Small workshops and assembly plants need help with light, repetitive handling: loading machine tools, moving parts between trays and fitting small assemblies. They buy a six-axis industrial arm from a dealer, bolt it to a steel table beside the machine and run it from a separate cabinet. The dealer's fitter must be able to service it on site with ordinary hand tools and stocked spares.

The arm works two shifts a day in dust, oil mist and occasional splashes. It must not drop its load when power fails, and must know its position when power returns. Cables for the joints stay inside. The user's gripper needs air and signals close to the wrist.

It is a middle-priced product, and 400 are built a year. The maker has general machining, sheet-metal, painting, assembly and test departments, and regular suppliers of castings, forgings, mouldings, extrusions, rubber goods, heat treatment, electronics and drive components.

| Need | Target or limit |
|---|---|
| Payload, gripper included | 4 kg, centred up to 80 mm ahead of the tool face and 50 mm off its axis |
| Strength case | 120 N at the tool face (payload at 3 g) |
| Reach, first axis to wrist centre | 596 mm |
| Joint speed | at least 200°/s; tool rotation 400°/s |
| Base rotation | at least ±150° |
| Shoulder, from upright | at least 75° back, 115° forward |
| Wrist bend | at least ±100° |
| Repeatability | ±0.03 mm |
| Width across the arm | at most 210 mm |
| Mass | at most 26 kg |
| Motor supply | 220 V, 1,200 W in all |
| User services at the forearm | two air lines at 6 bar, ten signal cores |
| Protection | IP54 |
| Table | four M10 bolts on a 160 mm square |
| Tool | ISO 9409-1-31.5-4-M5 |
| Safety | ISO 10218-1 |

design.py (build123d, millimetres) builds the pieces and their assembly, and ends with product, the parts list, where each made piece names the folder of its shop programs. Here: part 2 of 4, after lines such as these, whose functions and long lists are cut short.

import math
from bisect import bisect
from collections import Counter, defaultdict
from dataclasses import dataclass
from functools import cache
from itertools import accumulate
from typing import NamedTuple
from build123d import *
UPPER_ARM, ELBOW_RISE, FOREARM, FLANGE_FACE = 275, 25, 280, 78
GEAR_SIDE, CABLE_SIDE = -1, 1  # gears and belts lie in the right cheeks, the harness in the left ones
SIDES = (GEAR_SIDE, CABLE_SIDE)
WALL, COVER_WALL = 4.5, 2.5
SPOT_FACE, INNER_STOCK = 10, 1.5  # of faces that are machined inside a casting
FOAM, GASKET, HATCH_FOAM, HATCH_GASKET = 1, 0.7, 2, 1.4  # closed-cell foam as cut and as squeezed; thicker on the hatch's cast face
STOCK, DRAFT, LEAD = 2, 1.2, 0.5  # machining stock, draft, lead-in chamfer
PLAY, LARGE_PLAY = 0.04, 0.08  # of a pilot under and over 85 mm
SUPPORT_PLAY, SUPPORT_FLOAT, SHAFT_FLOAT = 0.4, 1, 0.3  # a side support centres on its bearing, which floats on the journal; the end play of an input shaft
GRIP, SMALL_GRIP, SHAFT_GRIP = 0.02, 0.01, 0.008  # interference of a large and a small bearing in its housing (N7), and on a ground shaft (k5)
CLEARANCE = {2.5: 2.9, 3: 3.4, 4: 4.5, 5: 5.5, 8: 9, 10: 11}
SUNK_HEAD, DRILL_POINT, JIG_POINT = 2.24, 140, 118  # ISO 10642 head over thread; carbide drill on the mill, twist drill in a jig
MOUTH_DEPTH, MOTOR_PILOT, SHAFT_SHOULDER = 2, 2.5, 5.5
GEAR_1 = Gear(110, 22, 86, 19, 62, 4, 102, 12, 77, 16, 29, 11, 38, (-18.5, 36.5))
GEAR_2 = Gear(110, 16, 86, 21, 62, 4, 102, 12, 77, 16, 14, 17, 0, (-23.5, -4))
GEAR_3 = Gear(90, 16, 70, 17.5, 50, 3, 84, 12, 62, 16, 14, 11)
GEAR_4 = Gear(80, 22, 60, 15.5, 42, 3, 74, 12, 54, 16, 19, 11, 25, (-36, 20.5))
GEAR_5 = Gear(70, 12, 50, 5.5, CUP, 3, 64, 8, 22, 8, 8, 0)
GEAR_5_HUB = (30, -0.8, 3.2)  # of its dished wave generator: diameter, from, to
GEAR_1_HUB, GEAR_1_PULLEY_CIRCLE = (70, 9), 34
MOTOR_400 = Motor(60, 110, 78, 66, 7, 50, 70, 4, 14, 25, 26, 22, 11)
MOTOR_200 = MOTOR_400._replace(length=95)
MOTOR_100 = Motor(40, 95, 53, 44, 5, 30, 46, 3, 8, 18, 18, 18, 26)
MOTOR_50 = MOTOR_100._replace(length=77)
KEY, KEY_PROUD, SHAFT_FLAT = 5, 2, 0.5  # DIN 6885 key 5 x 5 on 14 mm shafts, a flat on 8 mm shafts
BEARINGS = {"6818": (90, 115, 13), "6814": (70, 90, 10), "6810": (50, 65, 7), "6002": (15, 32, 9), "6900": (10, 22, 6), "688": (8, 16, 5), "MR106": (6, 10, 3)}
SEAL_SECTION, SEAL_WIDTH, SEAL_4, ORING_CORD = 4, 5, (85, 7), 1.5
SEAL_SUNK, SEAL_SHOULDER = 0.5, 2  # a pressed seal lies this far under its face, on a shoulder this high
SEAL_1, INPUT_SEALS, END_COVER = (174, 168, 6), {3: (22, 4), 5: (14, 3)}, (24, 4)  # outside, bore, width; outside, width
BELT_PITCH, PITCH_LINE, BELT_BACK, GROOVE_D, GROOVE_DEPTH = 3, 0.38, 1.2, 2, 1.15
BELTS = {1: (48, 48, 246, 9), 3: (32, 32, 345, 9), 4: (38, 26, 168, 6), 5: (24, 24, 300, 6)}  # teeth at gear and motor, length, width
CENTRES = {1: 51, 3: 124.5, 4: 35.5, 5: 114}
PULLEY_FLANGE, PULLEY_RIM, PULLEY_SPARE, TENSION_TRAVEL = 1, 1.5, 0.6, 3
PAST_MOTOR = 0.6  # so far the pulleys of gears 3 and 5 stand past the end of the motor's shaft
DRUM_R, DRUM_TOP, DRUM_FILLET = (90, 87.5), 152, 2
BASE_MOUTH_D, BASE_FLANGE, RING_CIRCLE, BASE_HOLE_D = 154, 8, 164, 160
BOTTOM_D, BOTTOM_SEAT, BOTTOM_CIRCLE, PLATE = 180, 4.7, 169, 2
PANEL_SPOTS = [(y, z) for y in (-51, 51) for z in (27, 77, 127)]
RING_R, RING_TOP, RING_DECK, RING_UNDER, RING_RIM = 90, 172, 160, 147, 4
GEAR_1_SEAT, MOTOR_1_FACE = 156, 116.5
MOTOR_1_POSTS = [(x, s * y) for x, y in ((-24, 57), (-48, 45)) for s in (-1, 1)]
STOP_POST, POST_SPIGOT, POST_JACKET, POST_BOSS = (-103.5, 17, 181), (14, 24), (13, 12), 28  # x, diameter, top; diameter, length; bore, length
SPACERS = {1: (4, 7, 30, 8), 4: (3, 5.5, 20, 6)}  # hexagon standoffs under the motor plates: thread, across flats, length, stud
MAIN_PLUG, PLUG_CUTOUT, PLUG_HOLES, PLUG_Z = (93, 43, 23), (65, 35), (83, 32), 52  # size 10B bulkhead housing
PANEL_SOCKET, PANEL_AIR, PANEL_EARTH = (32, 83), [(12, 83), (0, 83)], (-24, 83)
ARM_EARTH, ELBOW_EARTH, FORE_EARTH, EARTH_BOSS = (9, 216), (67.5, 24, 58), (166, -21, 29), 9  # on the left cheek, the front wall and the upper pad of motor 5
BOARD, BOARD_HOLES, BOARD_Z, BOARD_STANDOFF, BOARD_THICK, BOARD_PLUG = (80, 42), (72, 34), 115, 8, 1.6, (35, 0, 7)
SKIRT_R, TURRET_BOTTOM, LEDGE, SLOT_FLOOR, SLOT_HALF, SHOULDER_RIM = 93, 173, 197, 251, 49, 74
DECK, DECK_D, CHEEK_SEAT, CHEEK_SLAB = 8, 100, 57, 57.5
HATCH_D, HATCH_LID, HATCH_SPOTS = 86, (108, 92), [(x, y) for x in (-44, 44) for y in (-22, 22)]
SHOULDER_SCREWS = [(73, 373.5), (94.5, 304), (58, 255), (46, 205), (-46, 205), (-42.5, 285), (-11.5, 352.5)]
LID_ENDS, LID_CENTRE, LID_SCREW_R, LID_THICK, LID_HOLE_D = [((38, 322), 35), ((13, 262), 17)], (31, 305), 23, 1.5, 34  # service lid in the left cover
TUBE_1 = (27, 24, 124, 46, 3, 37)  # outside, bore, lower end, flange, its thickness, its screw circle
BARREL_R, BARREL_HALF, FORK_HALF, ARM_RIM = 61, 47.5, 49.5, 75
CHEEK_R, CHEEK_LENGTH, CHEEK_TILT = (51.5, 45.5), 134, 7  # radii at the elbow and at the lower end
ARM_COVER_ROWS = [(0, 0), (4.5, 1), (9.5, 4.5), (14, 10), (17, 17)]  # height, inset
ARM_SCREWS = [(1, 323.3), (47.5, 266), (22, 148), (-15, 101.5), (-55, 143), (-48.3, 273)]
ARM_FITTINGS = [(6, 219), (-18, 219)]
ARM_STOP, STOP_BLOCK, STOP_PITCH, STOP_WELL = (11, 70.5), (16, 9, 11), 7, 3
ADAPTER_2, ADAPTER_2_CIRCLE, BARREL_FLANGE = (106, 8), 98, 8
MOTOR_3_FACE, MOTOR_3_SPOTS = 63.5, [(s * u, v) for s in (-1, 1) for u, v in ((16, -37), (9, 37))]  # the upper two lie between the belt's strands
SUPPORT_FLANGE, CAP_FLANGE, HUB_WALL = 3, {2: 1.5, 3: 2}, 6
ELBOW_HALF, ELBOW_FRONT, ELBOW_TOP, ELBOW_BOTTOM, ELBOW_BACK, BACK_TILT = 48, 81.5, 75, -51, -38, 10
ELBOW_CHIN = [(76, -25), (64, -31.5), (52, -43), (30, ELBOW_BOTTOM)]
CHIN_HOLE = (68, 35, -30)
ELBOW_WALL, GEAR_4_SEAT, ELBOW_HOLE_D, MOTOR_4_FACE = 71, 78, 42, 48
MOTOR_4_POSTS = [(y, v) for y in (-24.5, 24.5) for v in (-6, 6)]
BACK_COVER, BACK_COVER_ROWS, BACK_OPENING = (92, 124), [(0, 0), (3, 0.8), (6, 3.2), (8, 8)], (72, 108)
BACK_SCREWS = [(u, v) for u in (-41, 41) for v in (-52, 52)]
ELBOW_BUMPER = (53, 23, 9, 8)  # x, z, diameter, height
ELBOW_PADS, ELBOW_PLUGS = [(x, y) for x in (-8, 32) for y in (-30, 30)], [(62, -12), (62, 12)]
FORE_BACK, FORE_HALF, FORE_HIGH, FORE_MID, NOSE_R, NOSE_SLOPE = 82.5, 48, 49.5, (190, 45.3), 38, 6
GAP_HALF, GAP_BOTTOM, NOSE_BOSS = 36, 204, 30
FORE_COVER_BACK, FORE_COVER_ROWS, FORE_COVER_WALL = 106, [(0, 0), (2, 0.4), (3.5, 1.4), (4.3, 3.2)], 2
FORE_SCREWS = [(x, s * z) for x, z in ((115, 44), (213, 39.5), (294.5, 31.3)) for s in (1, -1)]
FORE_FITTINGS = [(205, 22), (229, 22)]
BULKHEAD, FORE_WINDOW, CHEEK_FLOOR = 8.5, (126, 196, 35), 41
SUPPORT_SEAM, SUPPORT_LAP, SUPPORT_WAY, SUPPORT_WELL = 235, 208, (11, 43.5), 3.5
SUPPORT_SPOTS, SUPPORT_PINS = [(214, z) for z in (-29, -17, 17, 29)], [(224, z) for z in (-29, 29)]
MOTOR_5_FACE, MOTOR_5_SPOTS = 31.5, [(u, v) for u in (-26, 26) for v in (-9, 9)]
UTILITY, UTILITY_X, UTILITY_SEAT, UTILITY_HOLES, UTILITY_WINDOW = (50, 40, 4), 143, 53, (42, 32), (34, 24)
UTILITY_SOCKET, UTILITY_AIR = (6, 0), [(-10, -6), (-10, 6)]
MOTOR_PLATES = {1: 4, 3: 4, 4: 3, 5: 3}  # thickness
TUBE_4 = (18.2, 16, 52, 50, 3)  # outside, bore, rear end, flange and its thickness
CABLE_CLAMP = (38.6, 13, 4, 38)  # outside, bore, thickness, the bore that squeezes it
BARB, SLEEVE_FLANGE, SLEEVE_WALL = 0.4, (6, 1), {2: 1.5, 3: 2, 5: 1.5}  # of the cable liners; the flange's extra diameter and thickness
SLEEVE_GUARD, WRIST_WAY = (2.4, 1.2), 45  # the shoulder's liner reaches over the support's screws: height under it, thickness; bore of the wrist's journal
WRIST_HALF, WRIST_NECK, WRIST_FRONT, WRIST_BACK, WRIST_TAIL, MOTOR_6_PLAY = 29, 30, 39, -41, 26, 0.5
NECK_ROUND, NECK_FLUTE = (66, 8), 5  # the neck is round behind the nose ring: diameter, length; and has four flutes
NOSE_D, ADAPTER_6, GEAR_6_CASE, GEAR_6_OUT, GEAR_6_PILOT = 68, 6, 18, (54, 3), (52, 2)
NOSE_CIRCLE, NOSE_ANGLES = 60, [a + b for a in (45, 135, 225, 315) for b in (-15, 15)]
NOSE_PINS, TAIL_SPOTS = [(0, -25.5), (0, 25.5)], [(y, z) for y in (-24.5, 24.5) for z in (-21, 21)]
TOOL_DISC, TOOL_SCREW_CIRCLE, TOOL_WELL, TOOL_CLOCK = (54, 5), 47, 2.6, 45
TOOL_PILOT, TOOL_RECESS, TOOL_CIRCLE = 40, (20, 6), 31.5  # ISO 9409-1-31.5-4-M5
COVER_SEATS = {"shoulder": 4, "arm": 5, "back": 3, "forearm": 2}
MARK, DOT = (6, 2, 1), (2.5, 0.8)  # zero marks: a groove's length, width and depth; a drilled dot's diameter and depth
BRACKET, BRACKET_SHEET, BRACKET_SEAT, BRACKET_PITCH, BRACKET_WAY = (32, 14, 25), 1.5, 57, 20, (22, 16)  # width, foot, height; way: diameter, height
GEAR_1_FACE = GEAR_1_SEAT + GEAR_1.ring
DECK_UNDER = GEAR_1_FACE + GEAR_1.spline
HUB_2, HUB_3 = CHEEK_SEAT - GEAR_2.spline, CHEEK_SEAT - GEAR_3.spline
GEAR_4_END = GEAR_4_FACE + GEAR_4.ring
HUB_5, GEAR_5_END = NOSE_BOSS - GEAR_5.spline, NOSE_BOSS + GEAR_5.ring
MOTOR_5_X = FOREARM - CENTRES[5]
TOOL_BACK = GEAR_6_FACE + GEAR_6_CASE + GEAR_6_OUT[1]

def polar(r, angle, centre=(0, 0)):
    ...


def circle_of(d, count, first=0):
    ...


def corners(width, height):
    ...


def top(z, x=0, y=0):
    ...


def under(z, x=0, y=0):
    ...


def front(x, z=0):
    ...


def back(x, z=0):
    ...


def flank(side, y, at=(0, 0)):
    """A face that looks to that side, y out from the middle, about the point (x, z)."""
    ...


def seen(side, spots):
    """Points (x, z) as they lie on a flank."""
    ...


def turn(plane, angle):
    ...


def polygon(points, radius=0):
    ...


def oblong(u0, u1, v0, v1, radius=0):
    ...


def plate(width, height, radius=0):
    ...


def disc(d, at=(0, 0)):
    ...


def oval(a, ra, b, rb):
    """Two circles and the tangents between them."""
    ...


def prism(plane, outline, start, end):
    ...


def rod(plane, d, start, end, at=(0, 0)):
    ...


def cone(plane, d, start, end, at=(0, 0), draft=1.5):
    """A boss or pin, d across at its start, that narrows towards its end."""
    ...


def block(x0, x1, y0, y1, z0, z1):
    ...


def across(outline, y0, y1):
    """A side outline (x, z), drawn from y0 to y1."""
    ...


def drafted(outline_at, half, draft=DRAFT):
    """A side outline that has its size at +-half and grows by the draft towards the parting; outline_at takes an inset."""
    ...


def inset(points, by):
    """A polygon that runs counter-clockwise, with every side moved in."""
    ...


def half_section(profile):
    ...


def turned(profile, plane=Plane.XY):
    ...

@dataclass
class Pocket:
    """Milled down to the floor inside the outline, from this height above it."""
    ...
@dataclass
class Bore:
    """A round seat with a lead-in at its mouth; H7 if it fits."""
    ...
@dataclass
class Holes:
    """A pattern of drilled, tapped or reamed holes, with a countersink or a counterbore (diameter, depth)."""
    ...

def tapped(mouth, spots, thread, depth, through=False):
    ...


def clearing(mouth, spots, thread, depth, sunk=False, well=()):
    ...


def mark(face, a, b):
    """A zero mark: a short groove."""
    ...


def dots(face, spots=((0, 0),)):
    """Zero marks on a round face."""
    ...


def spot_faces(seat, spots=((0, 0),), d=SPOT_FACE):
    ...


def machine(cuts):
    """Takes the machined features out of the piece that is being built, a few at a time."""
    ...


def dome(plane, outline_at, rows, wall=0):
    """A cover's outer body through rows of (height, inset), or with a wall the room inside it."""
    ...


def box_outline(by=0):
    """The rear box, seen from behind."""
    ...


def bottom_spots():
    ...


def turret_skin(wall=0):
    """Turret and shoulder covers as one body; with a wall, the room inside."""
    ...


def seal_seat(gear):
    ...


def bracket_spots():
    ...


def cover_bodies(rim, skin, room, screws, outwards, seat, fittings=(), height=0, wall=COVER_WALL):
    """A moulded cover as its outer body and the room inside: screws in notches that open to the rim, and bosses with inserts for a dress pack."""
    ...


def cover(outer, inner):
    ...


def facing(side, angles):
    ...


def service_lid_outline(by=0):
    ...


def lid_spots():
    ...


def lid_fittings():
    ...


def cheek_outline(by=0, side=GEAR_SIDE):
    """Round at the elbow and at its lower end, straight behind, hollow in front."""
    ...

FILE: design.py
@cache
def arm_cover_bodies(side):
    rim = flank(side, ARM_RIM)
    skin, room = (dome(rim, lambda by: cheek_outline(by, side), ARM_COVER_ROWS, wall) for wall in (0, COVER_WALL))
    return cover_bodies(rim, skin, room, seen(side, ARM_SCREWS), facing(side, (89, -10, -9, 272, 177, 178)), COVER_SEATS["arm"], seen(side, ARM_FITTINGS), ARM_COVER_ROWS[-1][0])


@cache
def make_right_arm_cover():
    return cover(*arm_cover_bodies(GEAR_SIDE))


@cache
def make_left_arm_cover():
    return cover(*arm_cover_bodies(CABLE_SIDE))


# ================================================================ elbow housing and its rear cover
def elbow_back():
    """The leaning rear face, about its middle."""
    z, tilt = (ELBOW_TOP + ELBOW_BOTTOM) / 2, math.radians(BACK_TILT)
    return Plane((ELBOW_BACK - (ELBOW_TOP - z) * math.tan(tilt), 0, z), (0, -1, 0), (-math.cos(tilt), 0, math.sin(tilt)))


def elbow_points(rear, nose):
    slope = math.tan(math.radians(BACK_TILT))
    return [(rear - (ELBOW_TOP - ELBOW_BOTTOM) * slope, ELBOW_BOTTOM), *ELBOW_CHIN[::-1], (nose, ELBOW_RISE - FORE_HIGH), (nose, ELBOW_TOP), (rear, ELBOW_TOP)]


def elbow_outline(by, rear, nose):
    with BuildSketch() as outline:
        add(polygon(inset(elbow_points(rear, nose), by)))
        fillet(outline.vertices().filter_by(lambda v: 0 < v.X < 68), 18)
    return outline.face()


@cache
def elbow_body():
    """The elbow housing as cast, solid; the mould parts at y = 0."""
    rows = [(ELBOW_HALF, 1.6), (ELBOW_HALF - 0.8, 0.5), (ELBOW_HALF - 2.5, 0), (0, -ELBOW_HALF * math.tan(math.radians(DRAFT)))]
    rows = [*rows, *((-y, by) for y, by in rows[-2::-1])]
    return Solid.make_loft([(Plane.XZ.offset(y) * elbow_outline(by, ELBOW_BACK - STOCK, ELBOW_FRONT + STOCK)).outer_wire() for y, by in rows], ruled=True)


def elbow_earth():
    return Plane(ELBOW_EARTH, (0, -1, 0), (-1, 0, 0))


@cache
def elbow_room():
    bore, outside, width = BEARINGS["6814"]
    half, middle = ELBOW_HALF - WALL, flank(GEAR_SIDE, 0)
    with BuildPart() as room:
        add(across(elbow_outline(WALL - 0.5, ELBOW_BACK + 1, ELBOW_FRONT), -half, half) & block(-100, ELBOW_WALL - INNER_STOCK, -60, 60, -100, 100))
        add(rod(elbow_earth(), EARTH_BOSS, INNER_STOCK, -8), mode=Mode.SUBTRACT)
        add([rod(middle, GEAR_3.spline_d + 2 * WALL, HUB_3 - HUB_WALL - 1.5 - STOCK, 60), rod(middle, outside + 2 * WALL, -ELBOW_HALF + width + 2, -60)], mode=Mode.SUBTRACT)
        add([rod(elbow_back(), 11, 0, -12, spot) for spot in BACK_SCREWS], mode=Mode.SUBTRACT)
        add([rod(top(ELBOW_TOP), 12, 0, -11, spot) for spot in ELBOW_PADS], mode=Mode.SUBTRACT)
        add([rod(flank(side, ELBOW_HALF, ELBOW_BUMPER), 19, 0, -8) for side in SIDES], mode=Mode.SUBTRACT)
        add(rod(middle, outside - 9, -20, -ELBOW_HALF - 6))
        add(prism(elbow_back(), plate(*BACK_OPENING, 10), -7, 9))
        add(rod(front(ELBOW_FRONT, ELBOW_RISE), ELBOW_HOLE_D, -13, 9))
    return room.part


@cache
def elbow_cuts():
    bore, outside, width = BEARINGS["6814"]
    pilot = BEARINGS["6900"]
    nose, raw = front(ELBOW_FRONT, ELBOW_RISE), ELBOW_WALL - INNER_STOCK - 0.2
    cuts = {
        "front face": Pocket(nose, plate(150, 160)),
        "seat of gear 4": Bore(nose, GEAR_4.spline_d, ELBOW_FRONT - GEAR_4_SEAT, True),
        "rear face": Pocket(elbow_back(), plate(150, 180)),
        "seat of gear 3": Bore(flank(GEAR_SIDE, ELBOW_HALF), GEAR_3.spline_d, ELBOW_HALF - HUB_3, True, 1),
        "seat of the input bearing": Bore(flank(GEAR_SIDE, HUB_3), pilot[1] - SMALL_GRIP, pilot[2], True, 0.3),
        "room for the shaft's end": Bore(flank(GEAR_SIDE, HUB_3 - pilot[2]), pilot[1] - 4, 0.8, lead=0),
        "bearing seat": Bore(flank(CABLE_SIDE, ELBOW_HALF), outside - GRIP, width, True),
        "seat of the screws of gear 3": Pocket(flank(CABLE_SIDE, -HUB_3 + HUB_WALL + 1.5), disc(GEAR_3.spline_d + 2 * WALL + 0.5), STOCK),
        "seats of the screws of gear 4": spot_faces(back(ELBOW_WALL, ELBOW_RISE), GEAR_4.inner_spots),
        "seats of the spacers": spot_faces(back(ELBOW_WALL, ELBOW_RISE - CENTRES[4]), MOTOR_4_POSTS),
        "seat of the earth lug": spot_faces(elbow_earth()),
        "earth stud": tapped(elbow_earth(), [(0, 0)], 4, 8),
        "gear 3 screws": clearing(flank(GEAR_SIDE, HUB_3), GEAR_3.inner_spots, GEAR_3.thread, HUB_WALL + 2),
        "gear 4 screws": clearing(front(GEAR_4_SEAT, ELBOW_RISE), GEAR_4.inner_spots, GEAR_4.thread, GEAR_4_SEAT - raw),
        "motor plate screws": tapped(front(ELBOW_FRONT, ELBOW_RISE - CENTRES[4]), MOTOR_4_POSTS, 3, ELBOW_FRONT - raw, True),
        "rear cover screws": tapped(elbow_back(), BACK_SCREWS, 3, 7),
        "mounting pads": Holes(top(ELBOW_TOP + 1), ELBOW_PADS, 4, 8, "tapped", False, well=(11, 1.2)),
        "hole in the chin": Holes(Plane(CHIN_HOLE, (0, 1, 0), (ELBOW_CHIN[0][1] - ELBOW_CHIN[1][1], 0, ELBOW_CHIN[1][0] - ELBOW_CHIN[0][0])), [(0, 0)], 3, 1.5, through=False, point=JIG_POINT),
        "plugged ports": Holes(top(ELBOW_TOP + 1), ELBOW_PLUGS, 5, WALL + 1, "tapped", well=(11, 1)),
    }
    for side, name in zip(SIDES, ("right", "left")):
        face = flank(side, ELBOW_HALF)
        cuts[f"{name} zero mark of axis 3"] = mark(face, (0, CHEEK_R[0] + 2), (0, CHEEK_R[0] + 4 + MARK[0]))
        cuts[f"{name} zero mark of axis 4"] = mark(face, *seen(side, [(ELBOW_FRONT - MARK[0], ELBOW_RISE + 19), (ELBOW_FRONT + 3, ELBOW_RISE + 19)]))
        cuts[f"{name} bumper screw"] = tapped(face, seen(side, [ELBOW_BUMPER[:2]]), 5, 8.2, True)
    return cuts


@cache
def make_elbow_housing():
    with BuildPart() as housing:
        add(elbow_body())
        add(elbow_room(), mode=Mode.SUBTRACT)
        machine(elbow_cuts())
    return housing.part


def back_cover_outline(by=0):
    return plate(BACK_COVER[0] - 2 * by, BACK_COVER[1] - 2 * by, 5 - by / 3)


@cache
def back_cover_bodies():
    skin, room = (dome(Plane.XY, back_cover_outline, BACK_COVER_ROWS, wall) for wall in (0, COVER_WALL))
    return cover_bodies(Plane.XY, skin, room, BACK_SCREWS, [180 * (u < 0) for u, v in BACK_SCREWS], COVER_SEATS["back"])


@cache
def make_elbow_cover():
    return cover(*back_cover_bodies())


# ================================================================ forearm and its covers
def forearm_edge(x):
    """Half the height of the forearm's side at x: one arc from its rear to the round nose."""
    (x0, z0), (x1, z1), (x2, z2) = (FORE_BACK, FORE_HIGH), FORE_MID, polar(NOSE_R, 90 - NOSE_SLOPE, (FOREARM, 0))
    return z0 * (x - x1) * (x - x2) / ((x0 - x1) * (x0 - x2)) + z1 * (x - x0) * (x - x2) / ((x1 - x0) * (x1 - x2)) + z2 * (x - x0) * (x - x1) / ((x2 - x0) * (x2 - x1))


def forearm_outline(by=0, rear=FORE_BACK, side=GEAR_SIDE, radius=0):
    nose, rear = polar(NOSE_R - by, 90 - NOSE_SLOPE, (FOREARM, 0)), rear + by
    middle = (rear + nose[0]) / 2
    upper = seen(side, [(rear, forearm_edge(rear) - by), (middle, forearm_edge(middle) - by), nose])
    lower = [(x, -z) for x, z in upper]
    tip = seen(side, [(FOREARM + NOSE_R - by, 0)])[0]
    with BuildSketch() as outline:
        add(Face(Wire([Edge.make_three_point_arc(*upper), Edge.make_three_point_arc(upper[2], tip, lower[2]), Edge.make_three_point_arc(*lower[::-1]), Edge.make_line(lower[0], upper[0])])))
        if radius:
            fillet(outline.vertices().filter_by(lambda v: abs(v.X) < rear + 1), radius)
    return outline.face()


@cache
def forearm_body():
    """The forearm as cast, solid and without its gap; the mould parts at y = 0."""
    length, width, _ = UTILITY
    with BuildPart() as body:
        add(drafted(lambda by: forearm_outline(by, FORE_BACK - STOCK), FORE_HALF + STOCK))
        add(drafted(lambda by: oblong(UTILITY_X - length / 2 - 1 + by, UTILITY_X + length / 2 + 1 - by, 40, UTILITY_SEAT + 1.5 - by), width / 2 + 1, 2))
    return body.part


def wrist_gap(by=0):
    return prism(top(0), oval((GAP_BOTTOM + GAP_HALF, 0), GAP_HALF + by, (400, 0), GAP_HALF + by), -70, 70)


@cache
def forearm_gap():
    """The gap for the wrist, and the place of the side support."""
    with BuildPart() as gap:
        add(wrist_gap())
        add(block(SUPPORT_SEAM - 0.5 + STOCK, 400, 0, 70, -70, 70))
        add(rod(flank(GEAR_SIDE, 0, (FOREARM, 0)), 2 * NOSE_R - 0.4, NOSE_BOSS - STOCK, GAP_HALF + 1), mode=Mode.SUBTRACT)
        add(cone(flank(GEAR_SIDE, 0, (FOREARM, 0)), GEAR_5.d - 2 * STOCK, NOSE_BOSS - STOCK - 1, GEAR_5_END - STOCK, draft=3))
    return gap.part


def motor_5_plane(y):
    return turn(flank(GEAR_SIDE, y, (MOTOR_5_X, 0)), -90)


def forearm_earth():
    return Plane(FORE_EARTH, (-1, 0, 0), (0, 1, 0))


@cache
def forearm_room():
    """The room for motor 5 with its windows and the belt's way, and the barrel for gear 4."""
    start, half = GEAR_4_END + BULKHEAD, FORE_HALF - WALL
    x0, x1, z = FORE_WINDOW
    with BuildPart() as room:
        add(across(forearm_outline(WALL - 0.5, start - WALL + 0.5, radius=4), -half, half) & block(0, GAP_BOTTOM + 12, -60, 60, -60, 60))
        add(wrist_gap(WALL), mode=Mode.SUBTRACT)
        add(block(SUPPORT_LAP - 4, 300, 0, 60, -60, 60), mode=Mode.SUBTRACT)
        add([rod(flank(side, FORE_HALF, spot), 10, 0, -12) for side in SIDES for spot in FORE_SCREWS[2:4]], mode=Mode.SUBTRACT)
        add([block(MOTOR_5_X - 16, MOTOR_5_X + 16, -MOTOR_5_FACE - STOCK, -MOTOR_5_FACE + 9, s * (MOTOR_50.frame / 2 + 1.5), s * 60) for s in (1, -1)], mode=Mode.SUBTRACT)
        add(rod(forearm_earth(), EARTH_BOSS, INNER_STOCK, -4), mode=Mode.SUBTRACT)
        add(across(oblong(x0, x1, -z, z, 8), half - 1, FORE_HALF + 6))
        add(across(oblong(x0, x1, -z, z, 8), -FORE_HALF - 6, -half + 1))
        add(across(oblong(x1 - 20, FOREARM - NOSE_R - 3, -15.5, 15.5, 3), -FORE_HALF - 6, -CHEEK_FLOOR))
        add(across(oblong(x1 - 20, SUPPORT_LAP + 6, -21, 21, 3), CHEEK_FLOOR + 0.5, FORE_HALF + 6))
        add(prism(top(0, UTILITY_X + 1), plate(*UTILITY_WINDOW, 3), 30, UTILITY_SEAT + 8))
        add(turned([(0, FORE_BACK - 9), (GEAR_4.d - 2 * STOCK, FORE_BACK - 9), (GEAR_4.d - 2 * STOCK, GEAR_4_END - STOCK), (30, GEAR_4_END - STOCK), (30, start + 1), (0, start + 1)], front(0)))
    return room.part


@cache
def forearm_cuts():
    rear, axis = back(FORE_BACK), (FOREARM, 0)
    right, left = flank(GEAR_SIDE, FORE_HALF), flank(CABLE_SIDE, FORE_HALF)
    lap = flank(CABLE_SIDE, CHEEK_FLOOR)
    return {
        "right cover face": Pocket(right, oblong(50, 350, -75, 75)),
        "left cover face": Pocket(left, oblong(-350, -50, -75, 75)),
        "rear face": Pocket(rear, plate(150, 150)),
        "seat of the seal": Bore(rear, SEAL_4[0], SEAL_4[1] + SEAL_SUNK, True),
        "room for gear 4": Bore(rear, GEAR_4.d + 2, GEAR_4.ring + 7, lead=0),
        "seat of gear 4": Bore(back(FORE_BACK + GEAR_4.ring + 7), GEAR_4.d, GEAR_4_END - FORE_BACK - GEAR_4.ring - 7, True),
        "seat of the hollow shaft": Bore(back(GEAR_4_END), TUBE_4[3], TUBE_4[4]),
        "seat of the cable clamp": Bore(back(GEAR_4_END + TUBE_4[4]), CABLE_CLAMP[3], BULKHEAD - TUBE_4[4] + 0.5),  # open towards motor 5
        "lap of the side support": Pocket(lap, oblong(-270, -SUPPORT_LAP + 0.2, -75, 75), FORE_HALF - CHEEK_FLOOR + 1),
        "seam of the side support": Pocket(flank(CABLE_SIDE, GAP_HALF - 1), oblong(-270, -SUPPORT_SEAM + 0.5, -75, 75), 9),
        "face towards the wrist": Pocket(flank(CABLE_SIDE, -NOSE_BOSS, axis), disc(2 * NOSE_R + 6), STOCK + 0.5),
        "seat of gear 5": Bore(flank(CABLE_SIDE, -NOSE_BOSS, axis), GEAR_5.d, GEAR_5.ring, True),
        "way of the belt": Pocket(flank(GEAR_SIDE, GEAR_5_END - 0.5, axis), oval((0, 0), 15, (-NOSE_R - 10, 0), 15), 8),
        "seat of the motor plate": Pocket(motor_5_plane(MOTOR_5_FACE), plate(66, 50, 6.5), STOCK + 0.5, 12),
        "seat of the utility plate": Pocket(top(UTILITY_SEAT, UTILITY_X), plate(90, 80)),
        **{f"{name} zero mark": mark(flank(side, FORE_HALF), *seen(side, [(FORE_BACK - 3, 19), (FORE_BACK + MARK[0], 19)])) for side, name in zip(SIDES, ("right", "left"))},
        "zero mark of axis 5": dots(top(NOSE_R - 0.2, FOREARM, GEAR_SIDE * (NOSE_BOSS + 2.5))),
        "seat of the earth lug": spot_faces(forearm_earth()),
        "earth stud": tapped(forearm_earth(), [(0, 0)], 4, FORE_EARTH[1] + MOTOR_5_FACE + 0.2, True),
        "gear 4 screws": tapped(back(GEAR_4_END), [(-u, v) for u, v in GEAR_4.outer_spots], GEAR_4.thread, BULKHEAD + 0.2, True),
        "gear 5 screws": clearing(flank(GEAR_SIDE, FORE_HALF, axis), [s for s in GEAR_5.outer_spots if s[0] > -30], GEAR_5.thread, FORE_HALF - GEAR_5_END + 0.2, sunk=True),
        "right cover screws": tapped(right, FORE_SCREWS[:4], 3, 7),
        "right nose screws": Holes(right, FORE_SCREWS[4:], 3, 4.1, "tapped", False, spare=2),
        "left cover screws": tapped(left, seen(CABLE_SIDE, FORE_SCREWS[:2]), 3, 7),
        "side support screws": tapped(lap, seen(CABLE_SIDE, SUPPORT_SPOTS), 4, 9.5),
        "side support dowels": Holes(lap, seen(CABLE_SIDE, SUPPORT_PINS), 3, 5, "reamed", False),
        "motor plate screws": tapped(motor_5_plane(MOTOR_5_FACE), MOTOR_5_SPOTS, 3, 9.2, True),
        "utility plate screws": tapped(top(UTILITY_SEAT, UTILITY_X), corners(*UTILITY_HOLES), 3, 6),
    }


@cache
def make_forearm():
    with BuildPart() as forearm:
        add(forearm_body())
        add(forearm_gap(), mode=Mode.SUBTRACT)
        add(forearm_room(), mode=Mode.SUBTRACT)
        machine(forearm_cuts())
    return forearm.part


@cache
def forearm_cover_bodies(side):
    rim, wall = flank(side, FORE_HALF), FORE_COVER_WALL
    outline = lambda by: forearm_outline(by, FORE_COVER_BACK, side, 4 - by / 2)
    skin = dome(rim, outline, FORE_COVER_ROWS)
    room = Solid.make_loft([(rim.offset(h) * outline(by)).outer_wire() for h, by in ((-1, wall), (FORE_COVER_ROWS[-1][0] - wall, wall + 0.6))], ruled=True)
    return cover_bodies(rim, skin, room, seen(side, FORE_SCREWS), facing(side, (90, -90, 87, -87, 65, -65)), COVER_SEATS["forearm"], seen(side, FORE_FITTINGS), FORE_COVER_ROWS[-1][0], wall)


@cache
def make_right_forearm_cover():
    return cover(*forearm_cover_bodies(GEAR_SIDE))


@cache
def make_left_forearm_cover():
    return cover(*forearm_cover_bodies(CABLE_SIDE))


# ================================================================ turned pieces: profiles of (diameter, z[, chamfer])
def lathe_piece(profile, cuts=None):
    with BuildPart() as piece:
        revolve(half_section(profile), Axis.Z)
        machine(cuts or {})
    return piece.part


def top_ring_profile():
    """The band at the top of the base; it carries gear 1 and motor 1."""
    pilot, bore, rim = BASE_MOUTH_D - 0.2, GEAR_1_HUB[0] + 1, 2 * (RING_R - RING_RIM)
    seal, seat = SEAL_1[0], RING_TOP - SEAL_SUNK - SEAL_1[2]
    return [(bore, RING_UNDER, LEAD), (pilot, RING_UNDER, 1), (pilot, DRUM_TOP), (2 * RING_R, DRUM_TOP, 1), (2 * RING_R, RING_TOP, LEAD), (seal, RING_TOP, LEAD), (seal, seat), (rim, seat), (rim, RING_DECK),
            (GEAR_1.d, RING_DECK, LEAD), (GEAR_1.d, GEAR_1_SEAT), (bore, GEAR_1_SEAT, LEAD)]


def top_ring_cuts():
    return {"screws to the base": clearing(top(RING_DECK), circle_of(RING_CIRCLE, 12, 15), 4, RING_DECK - DRUM_TOP),
            "gear 1 screws": tapped(top(GEAR_1_SEAT), [(x, -y) for x, y in GEAR_1.outer_spots], 4, GEAR_1_SEAT - RING_UNDER, True),
            "motor plate screws": Holes(under(RING_UNDER), MOTOR_1_POSTS, 4, RING_DECK - RING_UNDER, "tapped", well=(SPOT_FACE, MOTOR_1_FACE + MOTOR_PLATES[1] + SPACERS[1][2] - RING_UNDER)),
            "zero mark": dots(flank(GEAR_SIDE, RING_R), [(0, RING_TOP - 2.5)]),
            "seat of the zeroing gauge": Holes(Plane(Rot(0, 0, 7) * flank(GEAR_SIDE, RING_R).location), [(0, RING_TOP - 4.5)], 4, 0.8, through=False, point=JIG_POINT)}


@cache
def make_top_ring():
    return lathe_piece(top_ring_profile(), top_ring_cuts())


def stop_post_profile():
    """Pressed into the base; its jacket takes a slow touch. An overrun at full speed, 69 J, bends it 10 mm at 7 kN, and it is then driven out and replaced."""
    (_, d, end), (spigot, deep), (neck, long) = STOP_POST, POST_SPIGOT, POST_JACKET
    high = end - DRUM_TOP
    return [(0, -deep), (spigot + 0.04, -deep, 1), (spigot + 0.04, 0), (d, 0, 0.3), (d, high - long, 0.3), (neck, high - long), (neck, high, LEAD), (0, high)]


@cache
def make_stop_post():
    return lathe_piece(stop_post_profile())


def hollow_shaft_profile(d, bore, length, flange, thick):
    """A tube that keeps the harness off a gear's fast input; z = 0 is under its flange."""
    return [(bore, -length, 0.4), (d, -length, 0.4), (d, 0), (flange, 0, LEAD), (flange, thick, LEAD), (bore, thick, 1)]


def hollow_shaft_1_profile():
    d, bore, end, flange, thick, _ = TUBE_1
    return hollow_shaft_profile(d - PLAY, bore, DECK_UNDER + DECK - end, flange, thick)

def hollow_shaft_1_cuts():
    return {"flange screws": clearing(top(TUBE_1[4]), circle_of(TUBE_1[5], 4, 45), 3, TUBE_1[4])}


@cache
def make_hollow_shaft_1():
    return lathe_piece(hollow_shaft_1_profile(), hollow_shaft_1_cuts())


def cable_sleeve_4_profile():
    d, bore, end, flange, thick = TUBE_4
    return hollow_shaft_profile(d, bore, GEAR_4_END - end, flange - 0.2, thick)


@cache
def make_cable_sleeve_4():
    return lathe_piece(cable_sleeve_4_profile())


SUPPORTS = {2: (GEAR_2, "6818", BARREL_HALF, 85), 3: (GEAR_3, "6814", ELBOW_HALF, 62)}  # gear, bearing, half width of the inner link, bore


def side_support_profile(axis):
    """A flanged hollow journal in the left cheek; z is the distance from the middle of the arm."""
    gear, bearing, half, bore = SUPPORTS[axis]
    journal, _, width = BEARINGS[bearing]
    face, neck_d = CHEEK_SEAT + SUPPORT_FLANGE, seal_seat(gear) - 0.5
    return [(bore, half - width), (journal - 0.02, half - width, 0.8), (journal - 0.02, half + SUPPORT_FLOAT), (neck_d, half + SUPPORT_FLOAT, LEAD), (neck_d, CHEEK_SEAT),
            (gear.d - SUPPORT_PLAY, CHEEK_SEAT, LEAD), (gear.d - SUPPORT_PLAY, face, LEAD), (bore, face, 1.5)]


def side_support_cuts(axis):
    gear = SUPPORTS[axis][0]
    return {"flange screws": clearing(top(CHEEK_SEAT + SUPPORT_FLANGE), gear.outer_spots, gear.thread, SUPPORT_FLANGE)}


@cache
def make_shoulder_support():
    return lathe_piece(side_support_profile(2), side_support_cuts(2))


@cache
def make_elbow_support():
    return lathe_piece(side_support_profile(3), side_support_cuts(3))


def sleeve_profile(axis):
    """A liner that the harness slides in: a barb snaps behind the journal's end, and a flange stops on its mouth."""
    _, bearing, half, d = SUPPORTS.get(axis, (GEAR_5, "6810", WRIST_HALF, WRIST_WAY))
    start, end = half - BEARINGS[bearing][2] - 0.1, SUPPORT_WAY[1] if axis == 5 else CHEEK_SEAT + SUPPORT_FLANGE
    (wider, thick), bore = SLEEVE_FLANGE, d - 2 * SLEEVE_WALL[axis]
    barb = [(d - 0.2, start - 1.3), (d + 2 * BARB, start - 0.4), (d + 2 * BARB, start), (d, start), (d, end)]
    if axis == 2:
        low, high = end + SLEEVE_GUARD[0], end + sum(SLEEVE_GUARD)
        return [(bore, start - 1.3, 0.8), *barb, (d + wider, end), (d + wider, low), (GEAR_2.d - 1, low), (GEAR_2.d - 1, high, 0.6), (bore, high, 2)]
    return [(bore, start - 1.3, 0.8), *barb, (d + wider, end), (d + wider, end + thick, 0.3), (bore, end + thick, 1)]


@cache
def make_shoulder_sleeve():
    return lathe_piece(sleeve_profile(2))


@cache
def make_elbow_sleeve():
    return lathe_piece(sleeve_profile(3))


@cache
def make_wrist_sleeve():
    return lathe_piece(sleeve_profile(5))


def gear_cap_profile(axis):
    """Closes a gear's grease room; z = 0 is the gear's outer face. At axis 2 it has a port for the motor's end screw, at axes 3 and 5 it holds the input bearing and the shaft's seal."""
    if axis == 2:
        d, pilot, high, (port, deep), low = GEAR_2.d - 0.4, GEAR_2.mouth - PLAY, CAP_FLANGE[2], END_COVER, 0.2 - MOUTH_DEPTH
        crown, face = GEAR_2.mouth + 3, low + 1 + deep
        return [(port - 3, low, 0.2), (pilot, low, LEAD), (pilot, 0), (d, 0, 0.3), (d, high, 0.3), (crown, high), (crown, face, LEAD), (port, face, LEAD), (port, face - deep), (port - 3, face - deep)]
    gear, (_, seat, width), high = (GEAR_3, BEARINGS["6002"], CAP_FLANGE[3]) if axis == 3 else (GEAR_5, BEARINGS["688"], 0)
    pilot, lip, hub, (seal, deep) = gear.mouth - PLAY, bearing_stop(axis), seat + 8, INPUT_SEALS[axis]
    flange = [(pilot, 0), (gear.d - 0.4, 0, 0.3), (gear.d - 0.4, high, LEAD)] if high else [(pilot, 0, 0.3)]
    under_z, web = 0.2 * bool(high) - MOUTH_DEPTH, seal - 2
    relief = [(web, lip + 0.5), (seat - 3.5, lip + 0.5), (seat - 3.5, lip)] if axis == 3 else [(web, lip)]
    return [(seat, lip - width, 0.3), (hub, lip - width, LEAD), (hub, under_z), (pilot, under_z, LEAD), *flange, (seal, high, 0.3), (seal, high - deep), (web, high - deep), *relief, (seat, lip)]


def bearing_stop(axis):
    """Where the outer input bearing ends, from the gear's outer face."""
    return CAP_FLANGE.get(axis, 0) - INPUT_SEALS[axis][1] - (2 if axis == 3 else 0.5)


def gear_cap_cuts(axis):
    gear = {2: GEAR_2, 3: GEAR_3}[axis]
    return {"gear screws": clearing(top(CAP_FLANGE[axis]), gear.outer_spots, gear.thread, CAP_FLANGE[axis])}


@cache
def make_gear_cap_2():
    return lathe_piece(gear_cap_profile(2), gear_cap_cuts(2))


@cache
def make_bearing_cap_3():
    return lathe_piece(gear_cap_profile(3), gear_cap_cuts(3))


@cache
def make_bearing_cap_5():
    return lathe_piece(gear_cap_profile(5))


def adapter_2_profile():
    """Joins the barrel to the circular spline and centres motor 2; z = 0 is the motor's face."""
    (d, thick), pilot = ADAPTER_2, GEAR_2.spline_d
    return [(MOTOR_400.pilot_d, 0, LEAD), (d - LARGE_PLAY, 0, 1), (d - LARGE_PLAY, thick, LEAD), (pilot + 4, thick), (pilot + 4, thick + 3, 0.3), (pilot, thick + 3, LEAD), (pilot, thick), (MOTOR_400.pilot_d, thick, LEAD)]


def spline_2_spots():
    return [spot for k, spot in enumerate(GEAR_2.inner_spots) if k % 4 != 2]  # the motor's corners cover the other four


def adapter_2_cuts():
    thick = ADAPTER_2[1]
    return {"screws to the barrel": clearing(under(0), circle_of(ADAPTER_2_CIRCLE, 12, 15), 4, thick), "gear screws": clearing(under(0), spline_2_spots(), 4, thick),
            "motor screws": tapped(under(0), MOTOR_400.spots, 4, thick, True)}


@cache
def make_motor_adapter_2():
    return lathe_piece(adapter_2_profile(), adapter_2_cuts())


def nose_spots():
    return [polar(NOSE_CIRCLE / 2, a) for a in NOSE_ANGLES]


def adapter_6_profile():
    """The white ring of the wrist's nose: motor 6 behind, gear 6 in front."""
    pilot, high = GEAR_6_PILOT[0] - PLAY, ADAPTER_6 + GEAR_6_PILOT[1] - 0.2
    return [(MOTOR_50.pilot_d, 0, LEAD), (NOSE_D, 0, 1.5), (NOSE_D, ADAPTER_6, 0.3), (pilot, ADAPTER_6), (pilot, high, LEAD), (MOTOR_50.pilot_d, high, LEAD)]


def adapter_6_cuts():
    return {"gear screws": clearing(under(0), nose_spots(), 3, ADAPTER_6), "motor screws": tapped(under(0), MOTOR_50.spots, 3, ADAPTER_6 + GEAR_6_PILOT[1], True),
            "dowels": Holes(under(0), NOSE_PINS, 3, 3.5, "reamed", False), "zero mark": dots(flank(CABLE_SIDE, NOSE_D / 2, (0, ADAPTER_6 - 2.5)))}


@cache
def make_nose_ring():
    return lathe_piece(adapter_6_profile(), adapter_6_cuts())


def tool_flange_profile():
    """ISO 9409-1-31.5-4-M5; z = 0 lies on the output of gear 6."""
    (d, thick), (recess, depth), high = TOOL_DISC, TOOL_RECESS, FLANGE_FACE - TOOL_BACK
    return [(0, 2), (recess, 2), (recess, 0, LEAD), (d, 0, 0.3), (d, thick, LEAD), (TOOL_PILOT - 0.02, thick), (TOOL_PILOT - 0.02, high, LEAD), (recess, high, LEAD), (recess, high - depth), (0, high - depth)]


def flange_spots():
    return circle_of(TOOL_SCREW_CIRCLE, 8, TOOL_CLOCK / 2)


def tool_flange_cuts():
    high = FLANGE_FACE - TOOL_BACK
    return {"screws to gear 6": clearing(top(TOOL_DISC[1]), flange_spots(), 2.5, TOOL_DISC[1], well=(4.8, TOOL_WELL)),
            "tool screws": tapped(top(high), circle_of(TOOL_CIRCLE, 4, TOOL_CLOCK), 5, high, True),
            "tool dowel": Holes(top(high), [(0, TOOL_CIRCLE / 2)], 5, 6, "reamed", False),  # uppermost when axis 6 is at zero
            "zero mark": dots(flank(CABLE_SIDE, TOOL_DISC[0] / 2, (0, TOOL_DISC[1] / 2)))}


@cache
def make_tool_flange():
    return lathe_piece(tool_flange_profile(), tool_flange_cuts())


INPUTS = {3: (GEAR_3, HUB_3, CHEEK_SEAT, "6900", "6002"), 5: (GEAR_5, HUB_5, NOSE_BOSS, "MR106", "688")}  # gear, its two faces, inner and outer bearing


def bearing_seats(axis):
    """The ground seats of an input shaft: diameter, from, to. The inner bearing floats, the outer one is pressed; the third carries seal and pulley."""
    gear, hub, face, inner, outer = INPUTS[axis]
    (small, _, short), (large, _, long), stop = BEARINGS[inner], BEARINGS[outer], face + gear.ring + bearing_stop(axis)
    track = (gear.bore - 0.02, stop + 0.4 * (large > gear.bore), pulley_span(axis)[1])
    return (small - 0.01, hub - short, hub + SHAFT_FLOAT), (large + SHAFT_GRIP, stop - long, stop), track


def input_shaft_profile(axis, stock=0):
    """From the inner bearing through the wave generator and the outer bearing to the pulley; z is the distance from the middle of the arm."""
    (gear, _, face, _, outer), ((small, start, hub), (large, shoulder, stop), _) = INPUTS[axis], bearing_seats(axis)
    d, collar_d, collar, end = gear.bore - 0.02, BEARINGS[outer][0] + 2.4, face + generator_hub(gear)[2], pulley_span(axis)[1]
    return [(0, start), (small + stock, start, LEAD + stock / 2), (small + stock, hub), (d, hub, 0.4), (d, collar), (collar_d, collar), (collar_d, shoulder),
            (large + stock, shoulder), (large + stock, stop), (d + stock, stop + 0.4), (d + stock, end, LEAD + stock / 2), (0, end)]


def key_seats():
    """Middle and length of the two keys of input shaft 3."""
    return [(CHEEK_SEAT + sum(generator_span(GEAR_3)) / 2, 10), (sum(pulley_span(3)) / 2 - 1.5, 10)]


def input_shaft_cuts(axis):
    if axis == 3:
        floor = GEAR_3.bore / 2 + KEY_PROUD - KEY
        return {f"key seat {k + 1}": Pocket(front(floor, z), oval((0, (KEY - n) / 2), KEY / 2, (0, (n - KEY) / 2), KEY / 2), KEY, 4) for k, (z, n) in enumerate(key_seats())}
    flat = front(GEAR_5.bore / 2 - SHAFT_FLAT)
    return {"flat for the wave generator": Pocket(flat, oblong(-12, 12, HUB_5 - 2, NOSE_BOSS + GEAR_5_HUB[2] - 0.05), 1, 6),
            "flat for the pulley": Pocket(flat, oblong(-12, 12, GEAR_5_END, pulley_span(5)[1] + 6), 1, 6)}


@cache
def make_input_shaft_3():
    return lathe_piece(input_shaft_profile(3), input_shaft_cuts(3))


@cache
def make_input_shaft_5():
    return lathe_piece(input_shaft_profile(5), input_shaft_cuts(5))


# ================================================================ pulleys
PULLEYS = {"gear 1": (1, 0, GEAR_1.bore), "motor 1": (1, 1, MOTOR_400.shaft_d), "axis 3": (3, 0, GEAR_3.bore),
           "gear 4": (4, 0, GEAR_4.shaft_d), "motor 4": (4, 1, MOTOR_100.shaft_d), "axis 5": (5, 0, GEAR_5.bore)}  # belt, which end of it, bore
PULLEY_SPIGOT = 3


def pulley_d(teeth):
    return round(teeth * BELT_PITCH / math.pi - 2 * PITCH_LINE, 2)


def pulley_length(axis):
    return PULLEY_FLANGE + BELTS[axis][3] + PULLEY_SPARE


def pulley_span(axis):
    """Where a belt stage lies along its shafts: the belt runs between the flange of the motor's pulley at its start and that of the gear's at its end."""
    end = {1: GEAR_1_FACE - GEAR_1.shaft[1], 3: MOTOR_3_FACE + MOTOR_200.shaft + PAST_MOTOR, 4: MOTOR_4_FACE + MOTOR_100.shaft, 5: MOTOR_5_FACE + MOTOR_50.shaft + PAST_MOTOR}[axis]
    return end - pulley_length(axis) - PULLEY_FLANGE, end


def pulley_profile(which):
    """z = 0 is the outside of the flange."""
    axis, end, bore = PULLEYS[which]
    d, length = pulley_d(BELTS[axis][end]), pulley_length(axis)
    rim = [(d + 2 * PULLEY_RIM, 0, 0.2), (d + 2 * PULLEY_RIM, PULLEY_FLANGE, 0.2), (d, PULLEY_FLANGE), (d, length, 0.2)]
    if which == "gear 1":  # its flange reaches over the end of the hollow input shaft
        return [(GEAR_1.shaft_d, -PULLEY_SPIGOT, LEAD), (rim[0][0], -PULLEY_SPIGOT, 0.2), *rim[1:], (bore, length, LEAD), (bore, 0), (GEAR_1.shaft_d, 0)]
    return [(bore, 0, 0.4), *rim, (bore, length, 0.4)]


def set_screw_plane(which, angle=0):
    axis, end, bore = PULLEYS[which]
    face = front(pulley_d(BELTS[axis][end]) / 2, (PULLEY_FLANGE + pulley_length(axis)) / 2)
    return Plane(Rot(0, 0, angle + 90 * (bore == MOTOR_400.shaft_d)) * face.location)


def pulley_cuts(which):
    axis, end, bore = PULLEYS[which]
    if which == "gear 1":
        return {"screws to the input shaft": clearing(top(pulley_length(axis)), circle_of(GEAR_1_PULLEY_CIRCLE, 6), 2.5, pulley_length(axis))}
    angles = (0, 90) if which == "gear 4" else (0,)  # the hollow shaft of gear 4 has no flat
    return {f"set screw at {angle}": tapped(set_screw_plane(which, angle), [(0, 0)], 3, (pulley_d(BELTS[axis][end]) - bore) / 2 + 0.4, True) for angle in angles}


def pulley(which):
    """The grooves are round-ended slots, near the 3GT form."""
    axis, end, bore = PULLEYS[which]
    teeth = BELTS[axis][end]
    root = pulley_d(teeth) / 2 - GROOVE_DEPTH + GROOVE_D / 2
    with BuildPart() as wheel:
        revolve(half_section(pulley_profile(which)), Axis.Z)
        with BuildSketch(top(PULLEY_FLANGE)):
            with PolarLocations(root + 1, teeth, 180 / teeth):
                SlotCenterToCenter(2, GROOVE_D)
        extrude(amount=pulley_length(axis), mode=Mode.SUBTRACT)
        if bore == MOTOR_400.shaft_d:
            add(block(0, bore / 2 + KEY_PROUD + 0.3, -KEY / 2, KEY / 2, 0, pulley_length(axis)), mode=Mode.SUBTRACT)
        machine(pulley_cuts(which))
    return wheel.part


@cache
def make_gear_pulley_1():
    return pulley("gear 1")


@cache
def make_motor_pulley_1():
    return pulley("motor 1")


@cache
def make_pulley_3():
    return pulley("axis 3")


@cache
def make_gear_pulley_4():
    return pulley("gear 4")


@cache
def make_motor_pulley_4():
    return pulley("motor 4")


@cache
def make_pulley_5():
    return pulley("axis 5")


# ================================================================ milled pieces
def wrist_outline():
    with BuildSketch() as outline:
        Circle(NOSE_R)
        add(oblong(0, WRIST_FRONT, -WRIST_NECK, WRIST_NECK))
        add(oblong(WRIST_BACK, 0, -WRIST_TAIL, WRIST_TAIL))
        fillet(outline.vertices().filter_by(lambda v: abs(math.hypot(v.X, v.Y) - NOSE_R) < 0.01), 9)
    return outline.face()


@cache
def wrist_cuts():
    (_, outside, width), (_, small, short) = BEARINGS["6810"], BEARINGS["MR106"]
    half, middle = MOTOR_50.frame / 2 + MOTOR_6_PLAY, (WRIST_FRONT + WRIST_BACK) / 2
    way = plate(2 * half, 2 * half, 5.2)
    return {
        "round neck": Pocket(front(WRIST_FRONT - NECK_ROUND[1]), disc(2 * NOSE_D) - disc(NECK_ROUND[0]), NECK_ROUND[1]),
        **{f"flute {k + 1}": Pocket(front(WRIST_FRONT - NECK_ROUND[1]), oval(polar(NECK_ROUND[0] / 2, angle), NECK_FLUTE / 2, polar(NOSE_D / 2 + NECK_FLUTE, angle), NECK_FLUTE / 2), NECK_ROUND[1], 4)
           for k, angle in enumerate(range(45, 360, 90))},
        "bearing seat": Bore(flank(CABLE_SIDE, WRIST_HALF), outside - GRIP, width, True),
        "way to the screws of gear 5": Bore(flank(CABLE_SIDE, WRIST_HALF - width), outside - 8, WRIST_HALF - width + half, lead=0),
        "seat on gear 5": Bore(flank(GEAR_SIDE, WRIST_HALF), GEAR_5.spline_d, WRIST_HALF - HUB_5, True),
        "seat of the input bearing": Bore(flank(GEAR_SIDE, HUB_5), small - SMALL_GRIP, short, True, 0.3),
        "room for motor 6, front": Pocket(front(middle + 12), way, WRIST_FRONT - middle - 12, 10),
        "room for motor 6, rear": Pocket(back(middle - 12), way, middle - 12 - WRIST_BACK, 10),
        "room for the shaft's end": Holes(flank(GEAR_SIDE, HUB_5 - short), [(0, 0)], small - 2, HUB_5 - short - half),
        "gear 5 screws": clearing(flank(CABLE_SIDE, -half), GEAR_5.inner_spots, 3, HUB_5 - half, sunk=True),
        "gear 6 screws": tapped(front(WRIST_FRONT), nose_spots(), 3, 6.8),
        "dowels": Holes(front(WRIST_FRONT), NOSE_PINS, 3, 5, "reamed", False),
        "tail cap screws": tapped(back(WRIST_BACK), TAIL_SPOTS, 3, 5.5),
        "zero marks of axis 5": dots(top(NOSE_R), [(0, side * (WRIST_HALF - 2.5)) for side in SIDES]),
    }


@cache
def make_wrist_housing():
    with BuildPart() as housing:
        extrude(Plane.XZ * wrist_outline(), WRIST_HALF, both=True)
        machine(wrist_cuts())
    return housing.part


def forearm_support_outline(start):
    with BuildSketch() as outline:
        add(forearm_outline(0, FORE_BACK))
        add(oblong(start, 400, -60, 60), mode=Mode.INTERSECT)
    return outline.face()


@cache
def forearm_support_cuts():
    face, (half, floor) = flank(CABLE_SIDE, FORE_HALF), SUPPORT_WAY
    return {
        "way of the leads": Pocket(flank(CABLE_SIDE, floor), oblong(-FOREARM, 14 - SUPPORT_LAP, -half, half, 8.5), FORE_HALF - floor, 16),
        "mouth of the journal": Bore(flank(CABLE_SIDE, FORE_HALF, (FOREARM, 0)), BEARINGS["6810"][0] + 4, FORE_HALF - floor, lead=0),
        "bore of the journal": Bore(flank(CABLE_SIDE, floor, (FOREARM, 0)), WRIST_WAY, floor - WRIST_HALF + BEARINGS["6810"][2] + 0.5, True, 1),
        "screws to the forearm": clearing(face, seen(CABLE_SIDE, SUPPORT_SPOTS), 4, FORE_HALF - CHEEK_FLOOR, well=(7.6, SUPPORT_WELL)),
        "dowels": Holes(flank(GEAR_SIDE, -CHEEK_FLOOR), SUPPORT_PINS, 3, 3.5, "reamed", False),
        "rear cover screws": tapped(face, seen(CABLE_SIDE, FORE_SCREWS[2:4]), 3, FORE_HALF - CHEEK_FLOOR, True),
        "nose cover screws": tapped(face, seen(CABLE_SIDE, FORE_SCREWS[4:]), 3, 7),
        "zero mark of axis 5": dots(top(NOSE_R - 0.5, FOREARM, CABLE_SIDE * (NOSE_BOSS + 2.5))),
    }


def forearm_support_steps():
    """The inner side: each outline stands from the step before down to its y. The bearing floats on the journal."""
    journal, _, width = BEARINGS["6810"]
    axis = (FOREARM, 0)
    return [(forearm_support_outline(SUPPORT_LAP), CHEEK_FLOOR), (forearm_support_outline(SUPPORT_SEAM), GAP_HALF), (disc(2 * NOSE_R - 1, axis), NOSE_BOSS),
            (disc(journal - 0.02, axis), WRIST_HALF - width)]


@cache
def make_forearm_support():
    """The left cheek of the forearm, with the hollow journal that the wrist turns on."""
    with BuildPart() as support:
        for outline, y in forearm_support_steps():
            extrude(Plane.XZ.offset(-FORE_HALF) * outline, FORE_HALF - y, dir=(0, -1, 0))
        chamfer(support.faces().sort_by(Axis.Y)[0].edges(), LEAD)
        machine(forearm_support_cuts())
    return support.part


def utility_plate_cuts():
    face, thick = top(UTILITY[2]), UTILITY[2]
    return {"socket": Holes(face, [UTILITY_SOCKET], 12.5, thick), "air ports": tapped(face, UTILITY_AIR, 5, thick, True), "screws": clearing(face, corners(*UTILITY_HOLES), 3, thick)}


@cache
def make_utility_plate():
    with BuildPart() as lid:
        extrude(plate(*UTILITY[:2], 4), UTILITY[2])
        machine(utility_plate_cuts())
    return lid.part


def stop_block_outline(play=0):
    return plate(STOP_BLOCK[0] + 2 * play, STOP_BLOCK[1] + 2 * play, 3.5 + play)


def stop_spots():
    return [(-STOP_PITCH / 2, 0), (STOP_PITCH / 2, 0)]


def stop_block_cuts():
    return {"screws": clearing(top(STOP_BLOCK[2]), stop_spots(), 3, STOP_BLOCK[2], well=(5.9, STOP_WELL))}


@cache
def make_stop_block():
    with BuildPart() as stop:
        extrude(stop_block_outline(), STOP_BLOCK[2])
        machine(stop_block_cuts())
    return stop.part


# ================================================================ sheet pieces
def pierced(outline, *openings):
    with BuildSketch() as blank:
        add(outline)
        add(list(openings), mode=Mode.SUBTRACT)
    return blank.face()


def holes_at(spots, d):
    return [disc(d, spot) for spot in spots]


def sheet_piece(blank, thickness, cuts=None):
    with BuildPart() as piece:
        extrude(blank, thickness, dir=(0, 0, 1))
        machine(cuts or {})
    return piece.part


MOTORS = {1: MOTOR_400, 2: MOTOR_400, 3: MOTOR_200, 4: MOTOR_100, 5: MOTOR_50, 6: MOTOR_50}


def plate_spots(axis):
    """Where a motor plate is screwed down; v runs along the belt, towards the gear."""
    return {1: [(-y, x + CENTRES[1]) for x, y in MOTOR_1_POSTS], 3: MOTOR_3_SPOTS, 4: MOTOR_4_POSTS, 5: MOTOR_5_SPOTS}[axis]


def motor_plate_blank(axis):
    """Slots let the motor slide to tension its belt."""
    motor, travel = MOTORS[axis], TENSION_TRAVEL / 2
    outline = {1: lambda: polygon([(-28, -31), (28, -31), (54, -2), (65, 34), (18, 70), (-18, 70), (-65, 34), (-54, -2)], 5),
               3: lambda: polygon([(-21, -43.5), (21, -43.5), (23.5, -32.5), (30, -29), (30, 29), (23.5, 32.5), (21, 43.5), (-21, 43.5), (-23.5, 32.5), (-30, 29), (-30, -29), (-23.5, -32.5)], 4.5),
               4: lambda: polygon([(-21, -20.5), (21, -20.5), (28.5, -11), (28.5, 11), (21, 20.5), (-21, 20.5), (-28.5, 11), (-28.5, -11)], 2),
               5: lambda: polygon([(-21, -21), (21, -21), (31, -14), (31, 14), (21, 21), (-21, 21), (-31, 14), (-31, -14)], 2)}[axis]()
    r = CLEARANCE[motor.thread] / 2
    slots = [oval((u, v - travel), r, (u, v + travel), r) for u, v in plate_spots(axis)]
    return pierced(outline, disc(motor.pilot_d + 0.3), *slots, *[disc(TUBE_1[1], (0, CENTRES[1]))] * (axis == 1))


def motor_plate_cuts(axis):
    return {"motor screws": tapped(top(MOTOR_PLATES[axis]), MOTORS[axis].spots, MOTORS[axis].thread, MOTOR_PLATES[axis], True)}


@cache
def make_motor_plate_1():
    return sheet_piece(motor_plate_blank(1), MOTOR_PLATES[1], motor_plate_cuts(1))


@cache
def make_motor_plate_3():
    return sheet_piece(motor_plate_blank(3), MOTOR_PLATES[3], motor_plate_cuts(3))


@cache
def make_motor_plate_4():
    return sheet_piece(motor_plate_blank(4), MOTOR_PLATES[4], motor_plate_cuts(4))


@cache
def make_motor_plate_5():
    return sheet_piece(motor_plate_blank(5), MOTOR_PLATES[5], motor_plate_cuts(5))


def bottom_plate_blank():
    return pierced(disc(BOTTOM_D), *holes_at(bottom_spots(), CLEARANCE[3]))


@cache
def make_bottom_plate():
    return sheet_piece(bottom_plate_blank(), PLATE)


def plug_spots():
    return [(u, v + PLUG_Z) for u, v in corners(*PLUG_HOLES)]


def board_spots():
    return [(u, v + BOARD_Z) for u, v in corners(*BOARD_HOLES)]


def panel_blank():
    return pierced(polygon(box_outline(0.5), 2), Pos(0, PLUG_Z) * plate(*PLUG_CUTOUT, 2), disc(12.5, PANEL_SOCKET), *holes_at(PANEL_SPOTS, CLEARANCE[3]),
                   *holes_at([*plug_spots(), PANEL_EARTH], CLEARANCE[4]), *holes_at(PANEL_AIR, CLEARANCE[5]), *holes_at(board_spots(), 4.2))


@cache
def make_connector_panel():
    return sheet_piece(panel_blank(), PLATE)


def hatch_lid_blank():
    length, width = HATCH_LID
    return pierced(oval(((width - length) / 2, 0), width / 2, ((length - width) / 2, 0), width / 2), *holes_at(HATCH_SPOTS, CLEARANCE[3]))


@cache
def make_hatch_lid():
    return sheet_piece(hatch_lid_blank(), LID_THICK)


def service_lid_blank():
    return pierced(service_lid_outline(), *holes_at(lid_spots(), CLEARANCE[3]), *holes_at(lid_fittings(), 6))


@cache
def make_service_lid():
    return sheet_piece(service_lid_blank(), LID_THICK)


def tail_cap_blank():
    return pierced(plate(2 * WRIST_HALF, 2 * WRIST_TAIL, 2), *holes_at(TAIL_SPOTS, CLEARANCE[3]))


@cache
def make_tail_cap():
    return sheet_piece(tail_cap_blank(), LID_THICK)


def bracket_notches(rise):
    """The keyhole that the harness's grommet snaps into; rise is where the seat's level lies along v."""
    d, middle = BRACKET_WAY
    return [disc(d, (0, rise + middle)), oblong(1.5 - d / 2, d / 2 - 1.5, rise + middle, rise + middle + d)]


@cache
def make_cable_bracket():
    """An angle that holds the harness."""
    (width, foot, high), t = BRACKET, BRACKET_SHEET
    with BuildPart() as bracket:
        with BuildSketch(Plane.YZ) as side:
            Polygon((-foot, 0), (0, 0), (0, high), (-t, high), (-t, t), (-foot, t), align=None)
            fillet(side.vertices().filter_by(lambda v: abs(v.X) + abs(v.Y) < 0.01), 2 * t)
            fillet(side.vertices().filter_by(lambda v: abs(v.X + t) + abs(v.Y - t) < 0.01), t)
        extrude(amount=width / 2, both=True)
        add([prism(Plane.XZ, notch, -1, t + 1) for notch in bracket_notches(0)], mode=Mode.SUBTRACT)
        machine({"screws": clearing(top(t), bracket_spots(), 3, t)})
    return bracket.part


def gasket_blank(outline, room, screws, ear=4.2):
    """A flat seal round an opening, with an ear at each screw."""
    with BuildSketch() as opening:
        add(room)
        add(holes_at(screws, 2 * ear), mode=Mode.SUBTRACT)
    return pierced(outline, opening.face(), *holes_at(screws, CLEARANCE[3]))


def shoulder_gasket_blank():
    def level(wall, low):
        cut = turret_skin(wall) & (flank(GEAR_SIDE, SHOULDER_RIM) * oblong(-130, 130, low, 420))
        return flank(GEAR_SIDE, SHOULDER_RIM).to_local_coords(cut.face())
    return gasket_blank(level(0, LEDGE), level(WALL, LEDGE - 10), SHOULDER_SCREWS, 5)


def arm_gasket_blank():
    return gasket_blank(cheek_outline(0.2), cheek_outline(WALL), ARM_SCREWS)


def forearm_gasket_blank():
    return gasket_blank(forearm_outline(0.2, FORE_COVER_BACK, radius=4), forearm_outline(3.4, FORE_COVER_BACK, radius=2), FORE_SCREWS)


def elbow_gasket_blank():
    return gasket_blank(back_cover_outline(0.2), plate(BACK_OPENING[0] + 2, BACK_OPENING[1] + 2, 10), BACK_SCREWS)


def panel_gasket_blank():
    return gasket_blank(polygon(box_outline(0.5), 2), polygon(box_outline(10.5), 3), PANEL_SPOTS)


def bottom_gasket_blank():
    return pierced(bottom_plate_blank(), disc(BASE_HOLE_D))


def ledge_gasket_blank():
    """Under the lower edge of a shoulder cover."""
    return pierced(disc(2 * SKIRT_R - 1), oblong(-SKIRT_R, SKIRT_R, -SKIRT_R, SHOULDER_RIM + FOAM))


def hatch_gasket_blank():
    return pierced(hatch_lid_blank(), disc(HATCH_D - 4))


def lid_gasket_blank():
    return pierced(service_lid_outline(), disc(LID_HOLE_D), *holes_at(lid_spots(), CLEARANCE[3]))
